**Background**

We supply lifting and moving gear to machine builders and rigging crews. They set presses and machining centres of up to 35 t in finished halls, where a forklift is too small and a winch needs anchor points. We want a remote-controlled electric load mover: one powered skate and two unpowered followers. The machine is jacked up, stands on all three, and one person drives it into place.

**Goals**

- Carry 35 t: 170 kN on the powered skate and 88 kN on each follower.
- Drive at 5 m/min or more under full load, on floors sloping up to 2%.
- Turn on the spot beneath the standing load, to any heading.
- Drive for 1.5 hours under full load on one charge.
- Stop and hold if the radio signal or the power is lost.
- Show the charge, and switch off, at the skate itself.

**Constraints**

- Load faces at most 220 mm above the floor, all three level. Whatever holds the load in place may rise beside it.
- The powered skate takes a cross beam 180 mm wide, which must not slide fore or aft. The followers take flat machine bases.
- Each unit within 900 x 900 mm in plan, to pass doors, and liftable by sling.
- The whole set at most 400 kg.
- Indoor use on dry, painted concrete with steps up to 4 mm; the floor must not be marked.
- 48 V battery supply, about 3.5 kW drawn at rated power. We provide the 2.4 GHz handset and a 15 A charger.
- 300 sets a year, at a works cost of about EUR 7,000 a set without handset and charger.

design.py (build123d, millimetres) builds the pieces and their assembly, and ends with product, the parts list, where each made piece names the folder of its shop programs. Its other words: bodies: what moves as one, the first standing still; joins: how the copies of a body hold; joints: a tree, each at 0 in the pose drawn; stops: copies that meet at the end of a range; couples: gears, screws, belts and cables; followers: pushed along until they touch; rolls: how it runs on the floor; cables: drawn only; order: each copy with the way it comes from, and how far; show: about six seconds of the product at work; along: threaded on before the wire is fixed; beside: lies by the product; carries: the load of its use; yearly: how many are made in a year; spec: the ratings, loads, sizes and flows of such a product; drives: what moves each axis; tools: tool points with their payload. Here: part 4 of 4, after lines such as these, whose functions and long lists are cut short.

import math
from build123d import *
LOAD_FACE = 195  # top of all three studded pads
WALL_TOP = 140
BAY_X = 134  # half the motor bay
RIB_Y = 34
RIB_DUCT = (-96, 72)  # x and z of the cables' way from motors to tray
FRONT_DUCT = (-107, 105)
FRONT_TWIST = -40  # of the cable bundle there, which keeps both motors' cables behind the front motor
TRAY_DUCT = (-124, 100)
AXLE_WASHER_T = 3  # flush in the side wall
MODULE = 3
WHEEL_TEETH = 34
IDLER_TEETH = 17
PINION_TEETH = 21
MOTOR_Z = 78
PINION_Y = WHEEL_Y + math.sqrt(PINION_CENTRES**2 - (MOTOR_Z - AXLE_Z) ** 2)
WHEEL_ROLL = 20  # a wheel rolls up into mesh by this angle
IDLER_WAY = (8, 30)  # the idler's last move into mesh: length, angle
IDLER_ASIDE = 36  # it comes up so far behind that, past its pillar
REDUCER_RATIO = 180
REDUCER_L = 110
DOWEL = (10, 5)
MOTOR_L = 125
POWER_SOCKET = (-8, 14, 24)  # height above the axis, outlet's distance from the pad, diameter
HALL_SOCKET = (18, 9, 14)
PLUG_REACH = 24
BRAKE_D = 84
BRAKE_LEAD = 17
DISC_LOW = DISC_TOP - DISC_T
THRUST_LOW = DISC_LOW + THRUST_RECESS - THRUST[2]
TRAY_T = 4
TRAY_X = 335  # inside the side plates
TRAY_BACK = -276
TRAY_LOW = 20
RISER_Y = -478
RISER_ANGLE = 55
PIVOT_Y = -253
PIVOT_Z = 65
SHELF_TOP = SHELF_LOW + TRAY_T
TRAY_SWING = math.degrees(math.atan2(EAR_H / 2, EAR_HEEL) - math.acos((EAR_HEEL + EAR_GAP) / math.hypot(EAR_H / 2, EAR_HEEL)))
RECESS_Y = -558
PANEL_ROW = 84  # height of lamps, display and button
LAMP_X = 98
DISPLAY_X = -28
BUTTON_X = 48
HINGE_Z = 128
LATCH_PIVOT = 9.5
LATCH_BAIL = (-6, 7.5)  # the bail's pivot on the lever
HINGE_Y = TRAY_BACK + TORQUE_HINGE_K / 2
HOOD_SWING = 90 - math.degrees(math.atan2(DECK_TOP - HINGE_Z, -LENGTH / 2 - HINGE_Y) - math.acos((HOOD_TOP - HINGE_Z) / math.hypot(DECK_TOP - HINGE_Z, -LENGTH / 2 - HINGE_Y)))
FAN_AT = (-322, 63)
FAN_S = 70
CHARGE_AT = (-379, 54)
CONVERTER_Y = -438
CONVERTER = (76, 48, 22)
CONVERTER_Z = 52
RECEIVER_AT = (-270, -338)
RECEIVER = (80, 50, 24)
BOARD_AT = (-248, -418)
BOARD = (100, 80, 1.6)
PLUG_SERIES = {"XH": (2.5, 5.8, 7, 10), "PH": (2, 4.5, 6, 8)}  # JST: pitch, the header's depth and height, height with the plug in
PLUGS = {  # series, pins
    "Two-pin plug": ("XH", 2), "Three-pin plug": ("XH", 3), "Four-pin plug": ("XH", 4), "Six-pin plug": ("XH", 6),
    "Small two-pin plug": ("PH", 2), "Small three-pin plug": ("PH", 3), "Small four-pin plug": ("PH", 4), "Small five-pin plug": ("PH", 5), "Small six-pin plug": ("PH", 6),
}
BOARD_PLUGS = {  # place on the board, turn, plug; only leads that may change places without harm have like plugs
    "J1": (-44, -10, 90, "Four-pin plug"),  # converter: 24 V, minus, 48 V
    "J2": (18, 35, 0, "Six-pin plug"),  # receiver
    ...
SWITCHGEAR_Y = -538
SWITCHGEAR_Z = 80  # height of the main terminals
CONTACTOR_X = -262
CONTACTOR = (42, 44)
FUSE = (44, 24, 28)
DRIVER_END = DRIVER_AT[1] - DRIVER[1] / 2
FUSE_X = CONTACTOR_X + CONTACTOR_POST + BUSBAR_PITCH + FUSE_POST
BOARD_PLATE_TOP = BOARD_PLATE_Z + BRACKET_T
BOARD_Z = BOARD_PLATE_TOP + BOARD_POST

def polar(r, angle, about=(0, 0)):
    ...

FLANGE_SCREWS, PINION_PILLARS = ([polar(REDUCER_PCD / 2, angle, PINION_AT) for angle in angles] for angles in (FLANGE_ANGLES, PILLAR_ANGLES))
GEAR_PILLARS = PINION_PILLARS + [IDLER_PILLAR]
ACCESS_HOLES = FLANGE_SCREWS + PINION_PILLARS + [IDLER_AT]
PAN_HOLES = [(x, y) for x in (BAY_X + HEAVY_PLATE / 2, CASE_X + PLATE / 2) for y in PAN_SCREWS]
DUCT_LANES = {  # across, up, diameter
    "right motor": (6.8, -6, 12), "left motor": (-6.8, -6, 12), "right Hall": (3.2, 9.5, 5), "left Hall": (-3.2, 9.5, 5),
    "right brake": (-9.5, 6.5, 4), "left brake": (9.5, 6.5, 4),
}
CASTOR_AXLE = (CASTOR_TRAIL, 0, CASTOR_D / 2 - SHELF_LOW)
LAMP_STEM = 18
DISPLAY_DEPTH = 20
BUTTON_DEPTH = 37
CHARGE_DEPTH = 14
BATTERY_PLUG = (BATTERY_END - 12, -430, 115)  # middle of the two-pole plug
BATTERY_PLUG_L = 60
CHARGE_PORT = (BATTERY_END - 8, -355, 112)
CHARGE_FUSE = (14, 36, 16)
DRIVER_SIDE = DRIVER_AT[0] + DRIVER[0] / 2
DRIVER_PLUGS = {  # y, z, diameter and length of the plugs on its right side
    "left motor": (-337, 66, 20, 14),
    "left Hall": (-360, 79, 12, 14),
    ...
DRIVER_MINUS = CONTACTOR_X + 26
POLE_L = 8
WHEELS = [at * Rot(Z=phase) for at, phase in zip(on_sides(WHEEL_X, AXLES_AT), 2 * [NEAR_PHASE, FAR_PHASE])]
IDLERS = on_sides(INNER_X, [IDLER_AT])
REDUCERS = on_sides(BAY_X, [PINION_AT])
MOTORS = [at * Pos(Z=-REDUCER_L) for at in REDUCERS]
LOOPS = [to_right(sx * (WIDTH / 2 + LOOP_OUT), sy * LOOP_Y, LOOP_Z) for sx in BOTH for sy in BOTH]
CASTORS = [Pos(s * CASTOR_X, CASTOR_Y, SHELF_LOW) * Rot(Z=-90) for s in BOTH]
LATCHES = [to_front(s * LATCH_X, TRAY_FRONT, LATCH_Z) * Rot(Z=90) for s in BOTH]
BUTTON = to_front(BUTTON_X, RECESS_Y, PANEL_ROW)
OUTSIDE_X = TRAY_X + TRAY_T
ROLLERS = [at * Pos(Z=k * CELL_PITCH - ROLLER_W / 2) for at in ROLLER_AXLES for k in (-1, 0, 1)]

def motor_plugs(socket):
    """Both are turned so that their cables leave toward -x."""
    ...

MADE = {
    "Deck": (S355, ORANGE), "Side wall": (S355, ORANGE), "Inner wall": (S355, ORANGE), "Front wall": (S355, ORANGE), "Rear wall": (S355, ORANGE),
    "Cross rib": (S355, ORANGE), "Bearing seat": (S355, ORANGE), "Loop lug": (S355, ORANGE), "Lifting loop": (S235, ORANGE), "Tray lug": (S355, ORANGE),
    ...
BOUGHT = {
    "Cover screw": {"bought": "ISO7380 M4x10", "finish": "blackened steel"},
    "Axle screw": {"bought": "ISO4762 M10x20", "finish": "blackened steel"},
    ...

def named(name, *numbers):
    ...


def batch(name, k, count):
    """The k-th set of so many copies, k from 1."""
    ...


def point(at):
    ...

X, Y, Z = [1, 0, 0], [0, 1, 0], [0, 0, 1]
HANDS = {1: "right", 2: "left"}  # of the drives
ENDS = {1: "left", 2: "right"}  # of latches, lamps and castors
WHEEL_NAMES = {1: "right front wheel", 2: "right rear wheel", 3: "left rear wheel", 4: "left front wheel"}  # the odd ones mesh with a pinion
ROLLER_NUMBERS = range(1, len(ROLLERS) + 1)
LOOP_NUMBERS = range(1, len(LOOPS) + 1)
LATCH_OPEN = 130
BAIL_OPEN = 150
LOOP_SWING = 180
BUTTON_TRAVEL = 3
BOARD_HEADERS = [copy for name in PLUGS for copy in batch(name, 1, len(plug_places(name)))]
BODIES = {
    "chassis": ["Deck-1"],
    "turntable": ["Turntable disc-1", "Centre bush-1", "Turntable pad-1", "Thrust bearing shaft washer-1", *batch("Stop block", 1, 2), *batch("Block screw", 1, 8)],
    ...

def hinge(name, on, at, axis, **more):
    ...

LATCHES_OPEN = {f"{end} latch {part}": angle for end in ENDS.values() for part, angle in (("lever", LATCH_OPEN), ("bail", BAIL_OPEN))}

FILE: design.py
JOINTS = [
    hinge("turntable", "chassis", [0, 0, DISC_LOW], Z),
    hinge("thrust cage", "chassis", [0, 0, THRUST_LOW], Z),  # it rolls round at half the turntable's speed
    *[hinge(name, "chassis", point(WHEELS[k - 1]), X) for k, name in WHEEL_NAMES.items()],
    *[hinge(f"{hand} {part}", "chassis", point(places[k - 1]), X) for k, hand in HANDS.items() for part, places in (("idler", IDLERS), ("pinion", REDUCERS), ("rotor", MOTORS))],
    *[hinge(f"loop {k}", "chassis", point(at), [0, -math.copysign(1, at.position.X), 0], range=[0, LOOP_SWING], slack=True) for k, at in zip(LOOP_NUMBERS, LOOPS)],
    hinge("tray", "chassis", [0, PIVOT_Y, PIVOT_Z], X, range=[-TRAY_SWING, 0]),  # the floor ends it at 0, under the castors; over a dip it drops as far as it lifts
    hinge("hood", "tray", [0, HINGE_Y, HINGE_Z], [-1, 0, 0], range=[0, HOOD_SWING], after=LATCHES_OPEN, holds_by=["Hinge fixed leaf-2", "Hinge moving leaf-2"]),
    *[hinge(f"{end} latch lever", "tray", point(LATCHES[k - 1] * Pos(Z=LATCH_PIVOT)), [-1, 0, 0], range=[0, LATCH_OPEN], holds_by=[f"Latch bail-{k}", f"Latch catch-{k}"]) for k, end in ENDS.items()],
    *[hinge(f"{end} latch bail", f"{end} latch lever", point(LATCHES[k - 1] * Pos(LATCH_BAIL[0], 0, LATCH_BAIL[1])), X, range=[0, BAIL_OPEN]) for k, end in ENDS.items()],
    *[hinge(f"{end} castor fork", "tray", point(CASTORS[k - 1]), Z) for k, end in ENDS.items()],
    *[hinge(f"{end} castor wheel", f"{end} castor fork", point(CASTORS[k - 1] * Pos(*CASTOR_AXLE)), X) for k, end in ENDS.items()],
    hinge("fan", "tray", [-TRAY_X, *FAN_AT], X),
    {"name": "button", "type": "slide", "on": "tray", "moves": "button", "at": point(BUTTON), "axis": Y, "range": [0, BUTTON_TRAVEL]},
    *[hinge(f"roller {k}", "chassis", point(at), X) for k, at in zip(ROLLER_NUMBERS, ROLLERS)],  # on the followers' frames
]

STOPS = [
    {"joint": "hood", "at": 0, "between": ["Hood-1", "Hood buffer-1"]},
    {"joint": "hood", "at": HOOD_SWING, "between": ["Hood-1", "Deck-1"]},
    {"joint": "tray", "at": -TRAY_SWING, "between": ["Tray ear-1", "Front wall-1"]},
]

COUPLES = [
    couple
    for k, hand in HANDS.items()
    for near, far in [(2 * k - 1, 2 * k)]
    for couple in (
        {"follows": f"{hand} pinion", "drive": WHEEL_NAMES[near], "ratio": -WHEEL_TEETH / PINION_TEETH, "between": [f"Pinion-{k}", f"Wheel gear-{near}"]},
        {"follows": f"{hand} rotor", "drive": f"{hand} pinion", "ratio": REDUCER_RATIO, "between": [f"Reducer input-{k}", f"Reducer output-{k}"], "unit": True},
        {"follows": f"{hand} idler", "drive": WHEEL_NAMES[near], "ratio": -WHEEL_TEETH / IDLER_TEETH, "between": [f"Idler-{k}", f"Wheel gear-{near}"]},
        {"follows": WHEEL_NAMES[far], "drive": f"{hand} idler", "ratio": -IDLER_TEETH / WHEEL_TEETH, "between": [f"Wheel gear-{far}", f"Idler-{k}"]},
    )
]

# 4.8 N m through 180:1 and 34:21 at 83% give 1150 N m, up to 3000 rpm or 62 degrees a second; at the driver's limit, 1550.
# Above that the motor keeps its 1500 W, to 4500 rpm or 6.3 m a minute; running straight under 35 t takes 340 N m.
DRIVES = [{"joint": WHEEL_NAMES[2 * k - 1], "by": [f"Motor stator-{k}", f"Motor rotor-{k}"], "rated": 1150, "peak": 1550, "speed": 93, "brake": True} for k in HANDS]

# ---------------------------------------------------------------- joins


def joined(how, firsts, seconds):
    return [[a, b, how] for a in firsts for b in seconds]


END_WALLS = ["Front wall-1", "Rear wall-1"]
INNER_WALLS = batch("Inner wall", 1, 2)
CROSS_RIBS = batch("Cross rib", 1, 2)


def follower_joins(k):
    cheeks, ribs, bulkheads, handles = (batch(f"Follower {part}", k, 2) for part in ("cheek", "rib", "bulkhead", "handle"))
    top, spine = [f"Follower top-{k}"], [f"Follower spine-{k}"]
    return joined("weld", top, cheeks + ribs + bulkheads + spine) + joined("weld", cheeks, bulkheads + handles + spine) + joined("weld", ribs, bulkheads + spine) + joined("glue", [f"Follower pad-{k}"], top)


# Every screw without a lock nut takes medium thread locker, which is not listed
JOINS = [
    # MAG fillet welds, laid in a jig
    *joined("weld", ["Deck-1"], END_WALLS + INNER_WALLS + ["Bearing seat-1"]),
    *joined("weld", END_WALLS, INNER_WALLS + batch("Side wall", 1, 2)),
    *joined("weld", CROSS_RIBS, INNER_WALLS + ["Bearing seat-1"]),
    *joined("weld", ["Side wall-2"], batch("Loop lug", 1, 4)),
    *joined("weld", ["Side wall-1"], batch("Loop lug", 2, 4)),
    *joined("weld", ["Front wall-1"], batch("Tray lug", 1, 2)),
    *[[f"Gear pan-{k}", f"Pan wall-{k}", "weld"] for k in HANDS],
    *joined("weld", ["Tray floor-1"], ["Left tray side-1", "Right tray side-1", *batch("Tray ear", 1, 2)]),
    *[join for k in (1, 2) for join in follower_joins(k)],
    *[[f"Wheel tread-{k}", f"Wheel core-{k}", "overmould"] for k in WHEEL_NAMES],
    *[join for k in WHEEL_NAMES for join in joined("press", [f"Wheel core-{k}", *batch("Wheel bearing outer ring", k, 2), *batch("Wheel seal", k, 2)], [f"Wheel gear-{k}"])],
    *[[f"Roller tread-{k}", f"Roller core-{k}", "overmould"] for k in ROLLER_NUMBERS],
    *[join for k in ROLLER_NUMBERS for join in joined("press", batch("Roller bearing outer ring", k, 2), [f"Roller core-{k}"])],
    *[[f"Idler bush-{k}", f"Idler-{k}", "press"] for k in HANDS],
    *[join for k in HANDS for join in joined("press", [f"Open needle bearing-{k}", *batch("Axle nut", k, 2)], [f"Inner wall-{k}"])],
    *[[f"Closed needle bearing-{k}", f"Gear wall-{k}", "press"] for k in HANDS],
    *[join for k in HANDS for join in joined("press", batch("Access plug", k, len(ACCESS_HOLES)), [f"Side wall-{k}"])],
    ["Centre bush-1", "Turntable disc-1", "press"],
    ["Turntable pad-1", "Turntable disc-1", "glue"],
    *[[f"Chassis grommet-{k}", wall, "snap"] for k, wall in enumerate(["Front wall-1", *CROSS_RIBS], 1)],
    ["Tray grommet-1", "Tray floor-1", "snap"],
    *joined("press", batch("Clinch nut", 1, 6), ["Tray floor-1"]),
    ["Display case-1", "Front panel-1", "snap"],
    ["Battery mat-1", "Tray floor-1", "glue"],
    *[[f"{part}-{k}", f"Battery strap-{k}", "glue"] for k in ENDS for part in ("Hood buffer", "Strap liner")],
    *joined("solder", BOARD_HEADERS, ["Control board-1"]),  # the headers only; each plug pulls out of its header
]

# ---------------------------------------------------------------- cables, all

BEND = 3.25  # radius, in diameters


def cable(d, finish, *corners):
    """Straight runs between the corners, joined by arcs."""
    corners = [Vector(c) for c in corners]
    ways = [(b - a).normalized() for a, b in zip(corners, corners[1:])]
    stations = [(corners[0], ways[0])]
    for corner, before, after in zip(corners[1:], ways, ways[1:]):
        leg = BEND * d * math.tan(math.radians(before.get_angle(after) / 2))
        stations += [(corner - before * leg, before), (corner + after * leg, after)] if leg > 0.01 else [(corner, after)]
    stations.append((corners[-1], ways[-1]))
    through = [["tray" if at.Y < PIVOT_Y else "chassis", [round(c, 2) for c in at], [round(c, 3) for c in way]] for at, way in stations]
    return {"d": d, "finish": finish, "through": through}


def lane(name, duct, y, twist=0):
    across, above, _ = Vector(DUCT_LANES[name][:2]).rotate(Axis.Z, twist)
    return duct[0] + across, y, duct[1] + above


def through_ribs(name, y):
    """From the motor bay's rear, at y, to where the cable starts to climb."""
    return [lane(name, RIB_DUCT, y) for y in (y, 0, CLIMB_Y[name])]


def over_brake(name):
    x, z, behind = CREST[name]
    return [(x, behind - PINION_Y, z), (x, DESCENT[name.split()[1]][0], z)]


def to_tray(name):
    """Through the front wall and the tray's back, with slack between them."""
    return [*(lane(name, FRONT_DUCT, y, FRONT_TWIST) for y in (DESCENT[name.split()[1]][1], FRONT_RUN)), lane(name, TRAY_DUCT, TRAY_RUN[0]), lane(name, TRAY_DUCT, TRAY_BACK - TRAY_T / 2)]


def outlet(socket, k):
    return (motor_plugs(socket)[k - 1] * Pos(PLUG_REACH, 0, socket[1])).position

def at_driver(name):
    y, z, d, length = DRIVER_PLUGS[name]
    return DRIVER_SIDE + length, y, z


def motor_cable(name, socket, k):
    start, (x, y, z) = outlet(socket, k), at_driver(name)
    bay = [(CREST[name][0], start.Y, start.Z)] if k == 1 else through_ribs(name, start.Y)
    last = lane(name, TRAY_DUCT, TRAY_RUN[1])
    return cable(DUCT_LANES[name][2], "black rubber", start, *bay, *over_brake(name), *to_tray(name), last, (last[0], y, z), (x, y, z))


def brake_lead(name, bay, riser_y, plug, z):
    riser = lane(name, TRAY_DUCT, riser_y)
    return cable(DUCT_LANES[name][2], "grey plastic", *bay, *to_tray(name), riser, (riser[0], riser_y, z), *over_board(plug, z)[::-1])


def over_board(name, z):
    """From a plug on the control board up to the height z."""
    x, y, _, plug = BOARD_PLUGS[name]
    height = PLUG_SERIES[PLUGS[plug][0]][3]
    return up(BOARD_AT[0] + x, BOARD_AT[1] + y, BOARD_Z + BOARD[2] + height, z)


def up(x, y, low, high):
    return [(x, y, low), (x, y, high)]


def trough(wire):
    """y and z of a light wire that lies on the tray's riser, in front of the battery."""
    along, slope = 17 + 7 * TROUGH.index(wire), math.radians(RISER_ANGLE)
    above = TRAY_T + 2
    return RISER_Y - along * math.cos(slope) + above * math.sin(slope), TRAY_LOW + along * math.sin(slope) + above * math.cos(slope)


def to_panel(wire, x, depth):
    y, z = trough(wire)
    return [(x, y, z), (x, y, PANEL_ROW), (x, RECESS_Y + depth, PANEL_ROW)]


def into_trough(wire, high):
    y, z = trough(wire)
    return [(FUSE_X, y, high), (FUSE_X, y, z)]


def panel_lead(wire, plug, x, depth):
    rise = over_board(plug, LANES[1])
    return cable(3, "black plastic", *rise, (rise[1][0] + 20, trough(wire)[0], LANES[1]), *into_trough(wire, LANES[1]), *to_panel(wire, x, depth))


BRAKE_X = MOTOR_L + REDUCER_L - BAY_X + BRAKE_LEAD
BRAKE_TOP = MOTOR_Z + BRAKE_D / 2
UNDER_DECK = WALL_TOP - 4
CREST = {  # x and z of each cable's run between the front brake and the deck, and how far behind the brake's axis it begins
    "right motor": (-109.5, 127, 25), "left motor": (-126.5, 127, 65), "right Hall": (-108, UNDER_DECK, 29), "left Hall": (-113, UNDER_DECK, 43),
    "right brake": (-BRAKE_X, UNDER_DECK, 23), "left brake": (-103.5, UNDER_DECK, 41),
}
CLIMB_Y = {"left motor": -45, "left Hall": -46, "left brake": -41}
DESCENT = {"motor": (-185, -209), "Hall": (-178, -222), "brake": (-178, -212)}  # from the crest to the front duct
FRONT_RUN = -237
TRAY_RUN = (-266, -294)
LANES = (134, 141, 149)  # heights under the hood
BRAKE_LANE = (62, 110)  # y and z of the left brake's lead, between motor and rib
BRAKE_RISERS = (-306, -325)  # where the brakes' leads rise to the board
RETURN_Y = -506  # the battery's minus
PLUS_X = -101  # the battery's plus swings out to the fuse
CHARGE_RISERS = (-307, -160)
PILOT_RISER = (-315, CHARGE_AT[0] + 5, CHARGE_AT[1] + 4)
SIGNAL_RISERS = (-205, -165, -172)
CONTROL_RETURN = (-484, 106)
TROUGH = ("gauge", "right lamp", "button", "left lamp", "fuse")  # from the bottom; the battery lifts out past them
FAN_LEAD_Z = 88
PLUG_END = BATTERY_PLUG[1] - BATTERY_PLUG_L / 2
POLE_Y = DRIVER_END - POLE_L
FUSE_END = FUSE[0] / 2 + 3
CONVERTER_X = CONVERTER[2] / 2 - TRAY_X
CONVERTER_TOP = CONVERTER_Z + CONVERTER[1] / 2
RECEIVER_OUT = (RECEIVER_AT[0] + RECEIVER[0] / 2 + 8, RECEIVER_AT[1], BOARD_PLATE_TOP + RECEIVER[2] / 2)

# 48 V rail: battery, 60 Ah, 120 A peak; 16 mm2 to the 100 A slow fuse, busbars through the contactor to the driver, and 16 mm2 back.
#   Each motor: one channel of the driver, 37 A rated, which limits it to 50 A from the battery; 102 A in all with the control rail.
#     3 x 6 mm2, cross-linked for 125 C, 12 across, for its phase current of 53 A rated and 72 A peak; its Hall sensors: that channel's 5 V input, 5 x 0.25 mm2.
#   Charging: the capped socket, 15 A, 2 x 2.5 mm2 through the 15 A fuse and the blocking diode at the pack, which leaves the socket dead.
# 48 V control rail: the 5 A fuse, the panel button and the converter, 0.75 mm2; it returns to the driver's minus.
#   The button is the stop: open, it drops the contactor, and both brakes fall in.
#   It reaches the board at J1, and feeds the gauge at J9 and the precharge: a relay and 100 ohm to the driver's DC link at J11.
#   The board reads both voltages, closes the contactor once they are within 10%, and refuses to start if the link is live already.
# 24 V rail: converter, 5 A, to J1 of the control board and its 3 A fuse; 2.3 A with everything on. The board makes 5 V for its processor.
#   Brakes: J4 and J5, 0.83 A each. Contactor coil: J6, 0.25 A. Lamps: J7 and J8, 0.13 A each. Fan: J10, 0.08 A.
#   Receiver: J2, with its stop relay in the feed of brakes, precharge relay and contactor. Driver's speed and enable inputs: J3.
#   The charging socket's small sleeves: J12. The charger's plug bars driving by one; 24 V from outside on the other two frees the brakes for towing.
# Plugs: the two brakes have like ones, and so have lamps and fan, with the same pin-out; every other lead has a series or pin count of its own.
CABLES = [
    *[motor_cable(f"{hand} {kind}", socket, k) for kind, socket in (("motor", POWER_SOCKET), ("Hall", HALL_SOCKET)) for k, hand in HANDS.items()],
    brake_lead("right brake", [*up(-BRAKE_X, -PINION_Y, BRAKE_TOP, UNDER_DECK), over_brake("right brake")[1]], BRAKE_RISERS[0], "J5", LANES[0]),
    brake_lead("left brake", [*up(BRAKE_X, PINION_Y, BRAKE_TOP, UNDER_DECK), *up(BRAKE_X, *BRAKE_LANE, UNDER_DECK)[::-1], (-RIB_Y, *BRAKE_LANE), *through_ribs("left brake", BRAKE_LANE[0]), *over_brake("left brake")], BRAKE_RISERS[1], "J4", LANES[1]),
    cable(8, "red rubber", (BATTERY_PLUG[0], PLUG_END, BATTERY_PLUG[2] - 9), (BATTERY_PLUG[0], PLUG_END - 20, BATTERY_PLUG[2] - 9), (PLUS_X, SWITCHGEAR_Y, SWITCHGEAR_Z), (FUSE_X + FUSE_END, SWITCHGEAR_Y, SWITCHGEAR_Z)),
    cable(8, "black rubber", (DRIVER_MINUS, POLE_Y, SWITCHGEAR_Z), (DRIVER_MINUS, RETURN_Y, SWITCHGEAR_Z), (BATTERY_PLUG[0], RETURN_Y, BATTERY_PLUG[2] + 9), (BATTERY_PLUG[0], PLUG_END, BATTERY_PLUG[2] + 9)),
    cable(5, "black rubber", (CHARGE_DEPTH - OUTSIDE_X, *CHARGE_AT), *up(CHARGE_RISERS[0], *CHARGE_AT, LANES[2]), *up(CHARGE_RISERS[1], *CHARGE_PORT[1:], LANES[2])[::-1], (CHARGE_PORT[0] - 8 - CHARGE_FUSE[0], *CHARGE_PORT[1:])),
    cable(3, "grey plastic", *over_board("J12", LANES[0]), *up(*PILOT_RISER, LANES[0])[::-1], (CHARGE_DEPTH - OUTSIDE_X, *PILOT_RISER[1:])),
    cable(3, "red plastic", *over_board("J11", LANES[0]), *up(SIGNAL_RISERS[2], *at_driver("link")[1:], LANES[0])[::-1], at_driver("link")),
    cable(2.5, "red plastic", *up(FUSE_X, SWITCHGEAR_Y, SHELF_TOP + FUSE[2], LANES[0]), *into_trough("fuse", LANES[0]), *to_panel("fuse", BUTTON_X - 5.5, BUTTON_DEPTH)),
    cable(2.5, "red plastic", *to_panel("button", BUTTON_X + 5.5, BUTTON_DEPTH)[::-1], *up(CONVERTER_X - 5, *trough("button"), CONTROL_RETURN[1]), *up(CONVERTER_X - 5, CONVERTER_Y - 30, CONVERTER_TOP, CONTROL_RETURN[1])[::-1]),
    cable(2.5, "black plastic", *up(CONVERTER_X + 5, CONVERTER_Y - 20, CONVERTER_TOP, CONTROL_RETURN[1]), (CONVERTER_X + 5, *CONTROL_RETURN), (DRIVER_MINUS, *CONTROL_RETURN), (DRIVER_MINUS, CONTROL_RETURN[0], SWITCHGEAR_Z + 6), (DRIVER_MINUS, POLE_Y, SWITCHGEAR_Z + 6)),
    cable(4, "grey plastic", *up(CONVERTER_X, BOARD_AT[1] + BOARD_PLUGS["J1"][1], CONVERTER_TOP, LANES[0]), *over_board("J1", LANES[0])[::-1]),
    cable(4, "grey plastic", RECEIVER_OUT, *up(SIGNAL_RISERS[0], *RECEIVER_OUT[1:], LANES[1]), *over_board("J2", LANES[1])[::-1]),
    cable(4, "grey plastic", *over_board("J3", LANES[0]), *up(SIGNAL_RISERS[1], *at_driver("signals")[1:], LANES[0])[::-1], at_driver("signals")),
    cable(3, "black plastic", *over_board("J6", LANES[0]), *up(CONTACTOR_X, SWITCHGEAR_Y, SHELF_TOP + CONTACTOR[1], LANES[0])[::-1]),
    panel_lead("left lamp", "J7", -LAMP_X, LAMP_STEM),
    panel_lead("right lamp", "J8", LAMP_X, LAMP_STEM),
    panel_lead("gauge", "J9", DISPLAY_X, DISPLAY_DEPTH),
    cable(3, "black plastic", *over_board("J10", LANES[0]), *up(CONVERTER_X, BOARD_AT[1] + BOARD_PLUGS["J10"][1], FAN_LEAD_Z, LANES[0])[::-1], (CONVERTER_X, FAN_AT[0] - FAN_S / 2, FAN_LEAD_Z)),
]

# ---------------------------------------------------------------- order of assembly

ABOVE, BELOW, FRONT, REAR, LEFT, RIGHT = Vector(0, 0, 1), Vector(0, 0, -1), Vector(0, -1, 0), Vector(0, 1, 0), Vector(-1, 0, 0), Vector(1, 0, 0)
OUTBOARD = {1: RIGHT, 2: LEFT}
DROP = BELOW * 200  # out through the open bottom


def put(copies, way, travel):
    return {"put": [copies] if isinstance(copies, str) else copies, "from": list(way), "travel": travel}


def led(copies, *moves):
    return {"put": [copies] if isinstance(copies, str) else copies, "path": [list(move) for move in moves]}


def group(name, first, *steps):
    return {"group": name, "steps": [{"put": [first] if isinstance(first, str) else first}, *steps]}


def bearing(kind, n):
    return [f"{kind} bearing outer ring-{n}", f"{kind} bearing inner ring-{n}"]


def loop_steps(k):
    """The lugs go on before the rod is closed."""
    loop = f"Lifting loop-{k}"
    return [group(f"loop {k}", loop, {"put": batch("Loop lug", k, 2), "along": loop}), put(f"@loop {k}", LEFT if k < 3 else RIGHT, 40)]


def in_well(copies, k, travel):
    """Up into the wheel well, and inboard onto its place."""
    return led(copies, OUTBOARD[k] * travel, DROP)


def out_of_mesh(k, length, angle):
    """A move in the plane of the gears, as seen on the right drive."""
    y, z = polar(length, angle)
    return Vector(0, y * OUTBOARD[k].X, z)


def rolled_in(n):
    """A wheel comes up from below and rolls into mesh, so that its neck needs no slot in the gear wall."""
    k = (n + 1) // 2
    pivot = WHEELS[n - 1].position + out_of_mesh(k, -MODULE * WHEEL_TEETH / 2, WHEEL_ROLL / 2)
    return {**led(f"@wheel {n}", DROP), "turn": {"at": list(pivot), "axis": list(OUTBOARD[k]), "angle": -WHEEL_ROLL}}


def wheel_steps(n):
    k = (n + 1) // 2
    out = OUTBOARD[k]
    return [
        group(f"tyre {n}", f"Wheel core-{n}", put(f"Wheel tread-{n}", out, 130)),  # moulded on, not pushed on
        group(
            f"wheel {n}", f"Wheel gear-{n}",
            put(f"Wheel key-{n}", WHEELS[n - 1].x_axis.direction, 30),
            put(f"@tyre {n}", out, 130),
            put(bearing("Wheel", 2 * n - 1), -out, 50),
            put(f"Wheel spacer-{n}", out, 150),
            put(bearing("Wheel", 2 * n), out, 50),
            put(f"Wheel seal-{2 * n - 1}", -out, 20),
            put(f"Wheel seal-{2 * n}", out, 20),
            put(f"Gear spacer-{n}", -out, 20),
        ),
        rolled_in(n),
        put(f"Wheel axle-{n}", out, 230),  # with the loop swung up
        led(f"Axle washer-{n}", out * (AXLE_WASHER_T + 0.2), ABOVE * 18, out * 40),  # through the hanging loop
        put(f"Axle bolt-{n}", out, 250),
    ]


def gearmotor_steps(k):
    """Built and run on the bench, and put in whole."""
    out = OUTBOARD[k]
    toward_middle = REAR if k == 1 else FRONT
    return [
        group(
            f"motor {k}", [f"{part}-{k}" for part in ("Motor stator", "Motor rotor", "Motor plug", "Hall plug")],
            put([f"Motor key-{k}", f"Brake key-{k}"], toward_middle, 100),
            put([f"Reducer {part}-{k}" for part in ("housing", "output", "input")], out, 40),
            put(batch("Motor screw", k, 4), -out, 180),
            put([f"Brake {part}-{k}" for part in ("body", "plate", "rotor")], -out, 50),
            put(batch("Brake screw", k, 3), -out, 60),
        ),
        led(f"@motor {k}", -out * (DOWEL[1] + 0.5), DROP),
    ]


def drive_steps(k):
    """With the loops swung up, the driver comes through the access holes."""
    out = OUTBOARD[k]
    *by_pinion, by_idler = batch("Access plug", k, len(ACCESS_HOLES))
    return [
        in_well(f"Open needle bearing-{k}", k, 20),
        *gearmotor_steps(k),
        in_well(batch("Flange screw", k, 2), k, 40),
        in_well(f"Quill-{k}", k, 65),
        in_well(batch("Gear pillar", k, len(GEAR_PILLARS)), k, 60),
        in_well(f"Pinion-{k}", k, 77),
        group(f"gear wall {k}", f"Gear wall-{k}", put(f"Closed needle bearing-{k}", -out, 20), put(f"Grease nipple-{k}", out, 20)),
        in_well(f"@gear wall {k}", k, 15),
        in_well(batch("Pillar screw", k, 2), k, 105),
        in_well(by_pinion, k, -20),
        *wheel_steps(2 * k - 1),
        group(f"idler {k}", f"Idler-{k}", put(f"Idler bush-{k}", out, 40), put(f"Idler sleeve-{k}", -out, 50)),
        led(f"@idler {k}", out_of_mesh(k, *IDLER_WAY), out_of_mesh(k, IDLER_ASIDE, 0), DROP),
        in_well(f"Idler pin-{k}", k, -77),
        led(f"Idler screw-{k}", out * 35, ABOVE * 80),
        in_well(f"Pillar screw-{2 * len(PINION_PILLARS) + k}", k, -105),  # from the bay, once the sleeve is between the walls
        in_well(f"Pillar nut-{k}", k, 25),
        led(by_idler, -out * 20, ABOVE * 80),
        *wheel_steps(2 * k),
        group(f"pan {k}", f"Gear pan-{k}", put(f"Pan wall-{k}", ABOVE, 20)),
        put(f"@pan {k}", BELOW, 100),
        put(batch("Pan screw", k, len(PAN_HOLES)), BELOW, 30),
    ]


def follower_steps(k):
    def pair(part):
        return batch(f"Follower {part}", k, 2)

    steps = [
        put(f"Follower spine-{k}", ABOVE, 150),
        put(pair("bulkhead")[0], FRONT, 30),
        put(pair("bulkhead")[1], REAR, 30),
        put(pair("cheek")[0], RIGHT, 30),
        put(pair("handle"), LEFT, 400),
        put(pair("cheek")[1], LEFT, 30),
        put(f"Follower top-{k}", ABOVE, 30),
    ]
    for axle in (2 * k - 1, 2 * k):
        for n in range(3 * axle - 2, 3 * axle + 1):
            rings = batch("Thrust ring", n, 2)
            steps += [
                group(
                    f"roller {n}", f"Roller core-{n}",
                    put(f"Roller tread-{n}", RIGHT, 110),  # moulded on, not pushed on
                    put(bearing("Roller", 2 * n - 1), LEFT, 40),
                    put(f"Roller spacer-{n}", RIGHT, 110),
                    put(bearing("Roller", 2 * n), RIGHT, 40),
                    put(rings[0], LEFT, 20),
                    put(rings[1], RIGHT, 20),
                ),
                put(f"@roller {n}", BELOW, 200),
            ]
        steps.append(put(f"Roller axle-{axle}", RIGHT, 400))
        for n, way in zip((2 * axle - 1, 2 * axle), (LEFT, RIGHT)):
            steps += [put(f"Axle cap-{n}", way, 30), put(f"Axle screw-{n}", way, 50)]
    steps += [put(copy, ABOVE, 40) for copy in (f"Follower pad-{k}", *batch("Pad spacer", k, 2), f"Pad washer-{k}", f"Pad screw-{k}")]
    return [group(f"follower {k}", pair("rib")[0], put(pair("rib")[1], ABOVE, 150), *steps), put(f"@follower {k}", ABOVE, 300)]


ORDER = [
    {"put": ["Inner wall-1"]},
    put(CROSS_RIBS, LEFT, 30),
    put("Inner wall-2", LEFT, 30),
    put("Front wall-1", FRONT, 30),
    put("Rear wall-1", REAR, 30),
    put("Side wall-1", RIGHT, 30),
    put("Side wall-2", LEFT, 30),
    put("Bearing seat-1", ABOVE, 50),
    put("Deck-1", ABOVE, 30),
    put(batch("Tray lug", 1, 2), FRONT, 30),
    *[step for k in LOOP_NUMBERS for step in loop_steps(k)],
    put("Chassis grommet-1", FRONT, 70),
    led("Chassis grommet-2", FRONT * 30, DROP),
    led("Chassis grommet-3", REAR * 30, DROP),
    put("Centre pin-1", ABOVE, 70),
    put("Centre washer-1", BELOW, 150),
    put("Centre nut-1", BELOW, 150),
    *[in_well(batch("Axle nut", k, 2), k, -10) for k in HANDS],
    *[step for k in HANDS for step in drive_steps(k)],
    put(["Grease nipple-3", "Vent plug-1"], BELOW, 150),
    put(["Thrust bearing housing washer-1", "Thrust bearing rollers-1", "Thrust bearing shaft washer-1"], ABOVE, 70),
    put(["Turntable seal-1", "Slide ring-1"], ABOVE, 40),
    group(
        "turntable", "Turntable disc-1",
        put("Centre bush-1", BELOW, 40),
        put("Turntable pad-1", ABOVE, 30),
        put(batch("Stop block", 1, 2), ABOVE, 40),
        put(batch("Block screw", 1, 8), BELOW, 60),
    ),
    put("@turntable", ABOVE, 60),
    put("Retaining washer-1", ABOVE, 90),
    put("Retaining screw-1", ABOVE, 100),
    put(batch("Wheel cover", 1, 2), ABOVE, 130),
    put(batch("Cover screw", 1, 8), ABOVE, 130),
    group(
        "panel", "Front panel-1",
        *[put([f"Lamp body-{k}", f"Lamp lens-{k}"], FRONT, 60) for k in ENDS],
        put(batch("Lamp nut", 1, 2), REAR, 50),
        put(["Display case-1", "Display glass-1"], FRONT, 60),
        put(["Button body-1", "Button cap-1"], FRONT, 70),
        put("Button nut-1", REAR, 50),
        *[put([f"Latch {part}-{k}" for part in ("base", "lever", "bail")], FRONT, 30) for k in ENDS],
        put(batch("Rivet", 1, 4), REAR, 70),
    ),
    group(
        "hood", "Hood-1",
        put(batch("Latch catch", 1, 2), FRONT, 20),
        put(batch("Rivet", 2, 4), FRONT, 20),
        *[put([f"Hinge {part}-{k}" for part in ("fixed leaf", "moving leaf", "pin")], REAR, 20) for k in (1, 2, 3)],
        put(batch("Hinge screw", 2, 6), REAR, 30),
        led(batch("Hinge nut", 1, 6), FRONT * 20, BELOW * 100),
    ),
    group(
        "tray", "Tray floor-1",
        put("Left tray side-1", LEFT, 20),
        put("Right tray side-1", RIGHT, 20),
        put(batch("Tray ear", 1, 2), REAR, 20),
        led(batch("Clinch nut", 1, 6), FRONT * 40, ABOVE * 80),
        put("Tray grommet-1", REAR, 60),
        *[put([f"Castor {part}-{k}" for part in ("head", "fork", "wheel")], BELOW, 70) for k in ENDS],
        put(batch("Castor nut", 1, 2), ABOVE, 100),
        put("@panel", ABOVE, 120),
        put(batch("Panel screw", 1, 2), LEFT, 30),
        put(batch("Panel screw", 2, 2), RIGHT, 30),
        led(batch("Lock nut", 1, 2), RIGHT * 12, ABOVE * 80),
        led(batch("Lock nut", 2, 2), LEFT * 12, ABOVE * 80),
        led(["Fan frame-1", "Fan rotor-1"], RIGHT * 5, FRONT * 15, ABOVE * 130),
        put("Fan guard-1", LEFT, 20),
        put(batch("Fan screw", 1, 4), LEFT, 50),
        led(batch("Lock nut", 2, 4), RIGHT * 12, FRONT * 20, ABOVE * 130),
        put(["Charge socket-1", "Charge socket cap-1"], LEFT, 30),
        led("Charge socket nut-1", RIGHT * 15, ABOVE * 130),
        put("Converter-1", ABOVE, 130),
        put(batch("Converter screw", 1, 2), LEFT, 30),
        put("Motor driver-1", ABOVE, 130),
        put(["Contactor-1", "Fuse block-1"], ABOVE, 100),
        put(batch("Unit screw", 2, 4), ABOVE, 100),
        put(batch("Busbar", 1, 2), ABOVE, 80),
        put(batch("Busbar screw", 1, 4), ABOVE, 80),
        *[group(f"hood stop {k}", f"Hood stop-{k}", put(f"Hood stop nut-{2 * k - 1}", BELOW, 30)) for k in ENDS],
        *[put(f"@hood stop {k}", ABOVE, 100) for k in ENDS],
        put(named("Hood stop nut", 2, 4), BELOW, 70),
        put(batch("Pillar", 1, 4), ABOVE, 140),
        put("Board plate-1", ABOVE, 60),
        put(batch("Unit screw", 1, 4), ABOVE, 60),
        put(["Receiver-1", "Aerial-1"], ABOVE, 60),
        put(batch("Board post", 1, 4), ABOVE, 60),
        group("board", "Control board-1", put(BOARD_HEADERS, ABOVE, 20)),
        put("@board", ABOVE, 60),
        put(batch("Board screw", 1, 6), ABOVE, 60),
        put("Battery mat-1", ABOVE, 130),
        put(["Battery-1", "Battery plug-1", "Charge fuse-1"], ABOVE, 130),
        *[group(f"strap {k}", f"Battery strap-{k}", put(f"Strap liner-{k}", BELOW, 90), put(f"Hood buffer-{k}", ABOVE, 30)) for k in ENDS],
        *[put(f"@strap {k}", ABOVE, 100) for k in ENDS],
        put(batch("Unit screw", 3, 4), ABOVE, 110),
        {**put("@hood", ABOVE, 100), "aside": {bail: [0, -12, 3] for bail in batch("Latch bail", 1, 2)}},
        put(batch("Hinge screw", 1, 6), REAR, 60),
    ),
    put("@tray", FRONT, 60),
    put("Pivot screw-1", LEFT, 130),
    put("Pivot screw-2", RIGHT, 130),
    *[step for k in (1, 2) for step in follower_steps(k)],
]

DRIVE_LOAD = 170000  # N on the turntable
FOLLOWER_LOAD = 88000

product = {
    "name": "Remote-controlled electric load mover, 35 t set",
    "yearly": 300,
    "pieces": {**{name: {"folder": name.lower().replace(" ", "_"), "material": material, "finish": finish} for name, (material, finish) in MADE.items()}, **BOUGHT},
    "bodies": BODIES,
    "joins": JOINS,
    "joints": JOINTS,
    "stops": STOPS,
    "couples": COUPLES,
    # The hand lifts each bail off its hook and lays it back; no spring does
    "followers": [{"joint": f"{end} latch bail", "between": [f"Latch bail-{k}", f"Latch catch-{k}", *batch("Rivet", k + 2, 2)], "toward": -1} for k, end in ENDS.items()],
    "drives": DRIVES,
    "tools": [{"on": "Turntable pad-1", "at": [0, 0, LOAD_FACE], "payload_kg": DRIVE_LOAD / 10}],
    "rolls": {
        "along": [0, -1, 0],
        "wheels": [[name, f"Wheel tread-{k}"] for k, name in WHEEL_NAMES.items()] + [[f"{end} castor wheel", f"Castor wheel-{k}"] for k, end in ENDS.items()] + [[f"roller {k}", f"Roller tread-{k}"] for k in ROLLER_NUMBERS],
    },
    "beside": batch("Follower top", 1, 2),
    "carries": [{"on": ["Turntable pad-1"], "newtons": DRIVE_LOAD}, *[{"on": [pad], "newtons": FOLLOWER_LOAD} for pad in batch("Follower pad", 1, 2)]],
    "cables": CABLES,
    "order": ORDER,
    "show": [
        {"light": True, "seconds": 0.5},
        {"move": {"roll": 260, "fan": 1440}, "seconds": 2},
        {"move": {"turntable": 180, "thrust cage": 90}, "seconds": 2},
        {"move": {"roll": 0, "turntable": 360, "thrust cage": 180, "fan": 2880}, "seconds": 2},
    ],
    "spec": {
        "grams": 385000,
        "volts": 48,
        "watts": 3500,  # drawn from the battery; the motors give 3000
        "loads": [{"on": f"Castor wheel-{k}", "newtons": 300, "way": Z} for k in ENDS],  # the hinged tray leaves them only its own weight
    },
}
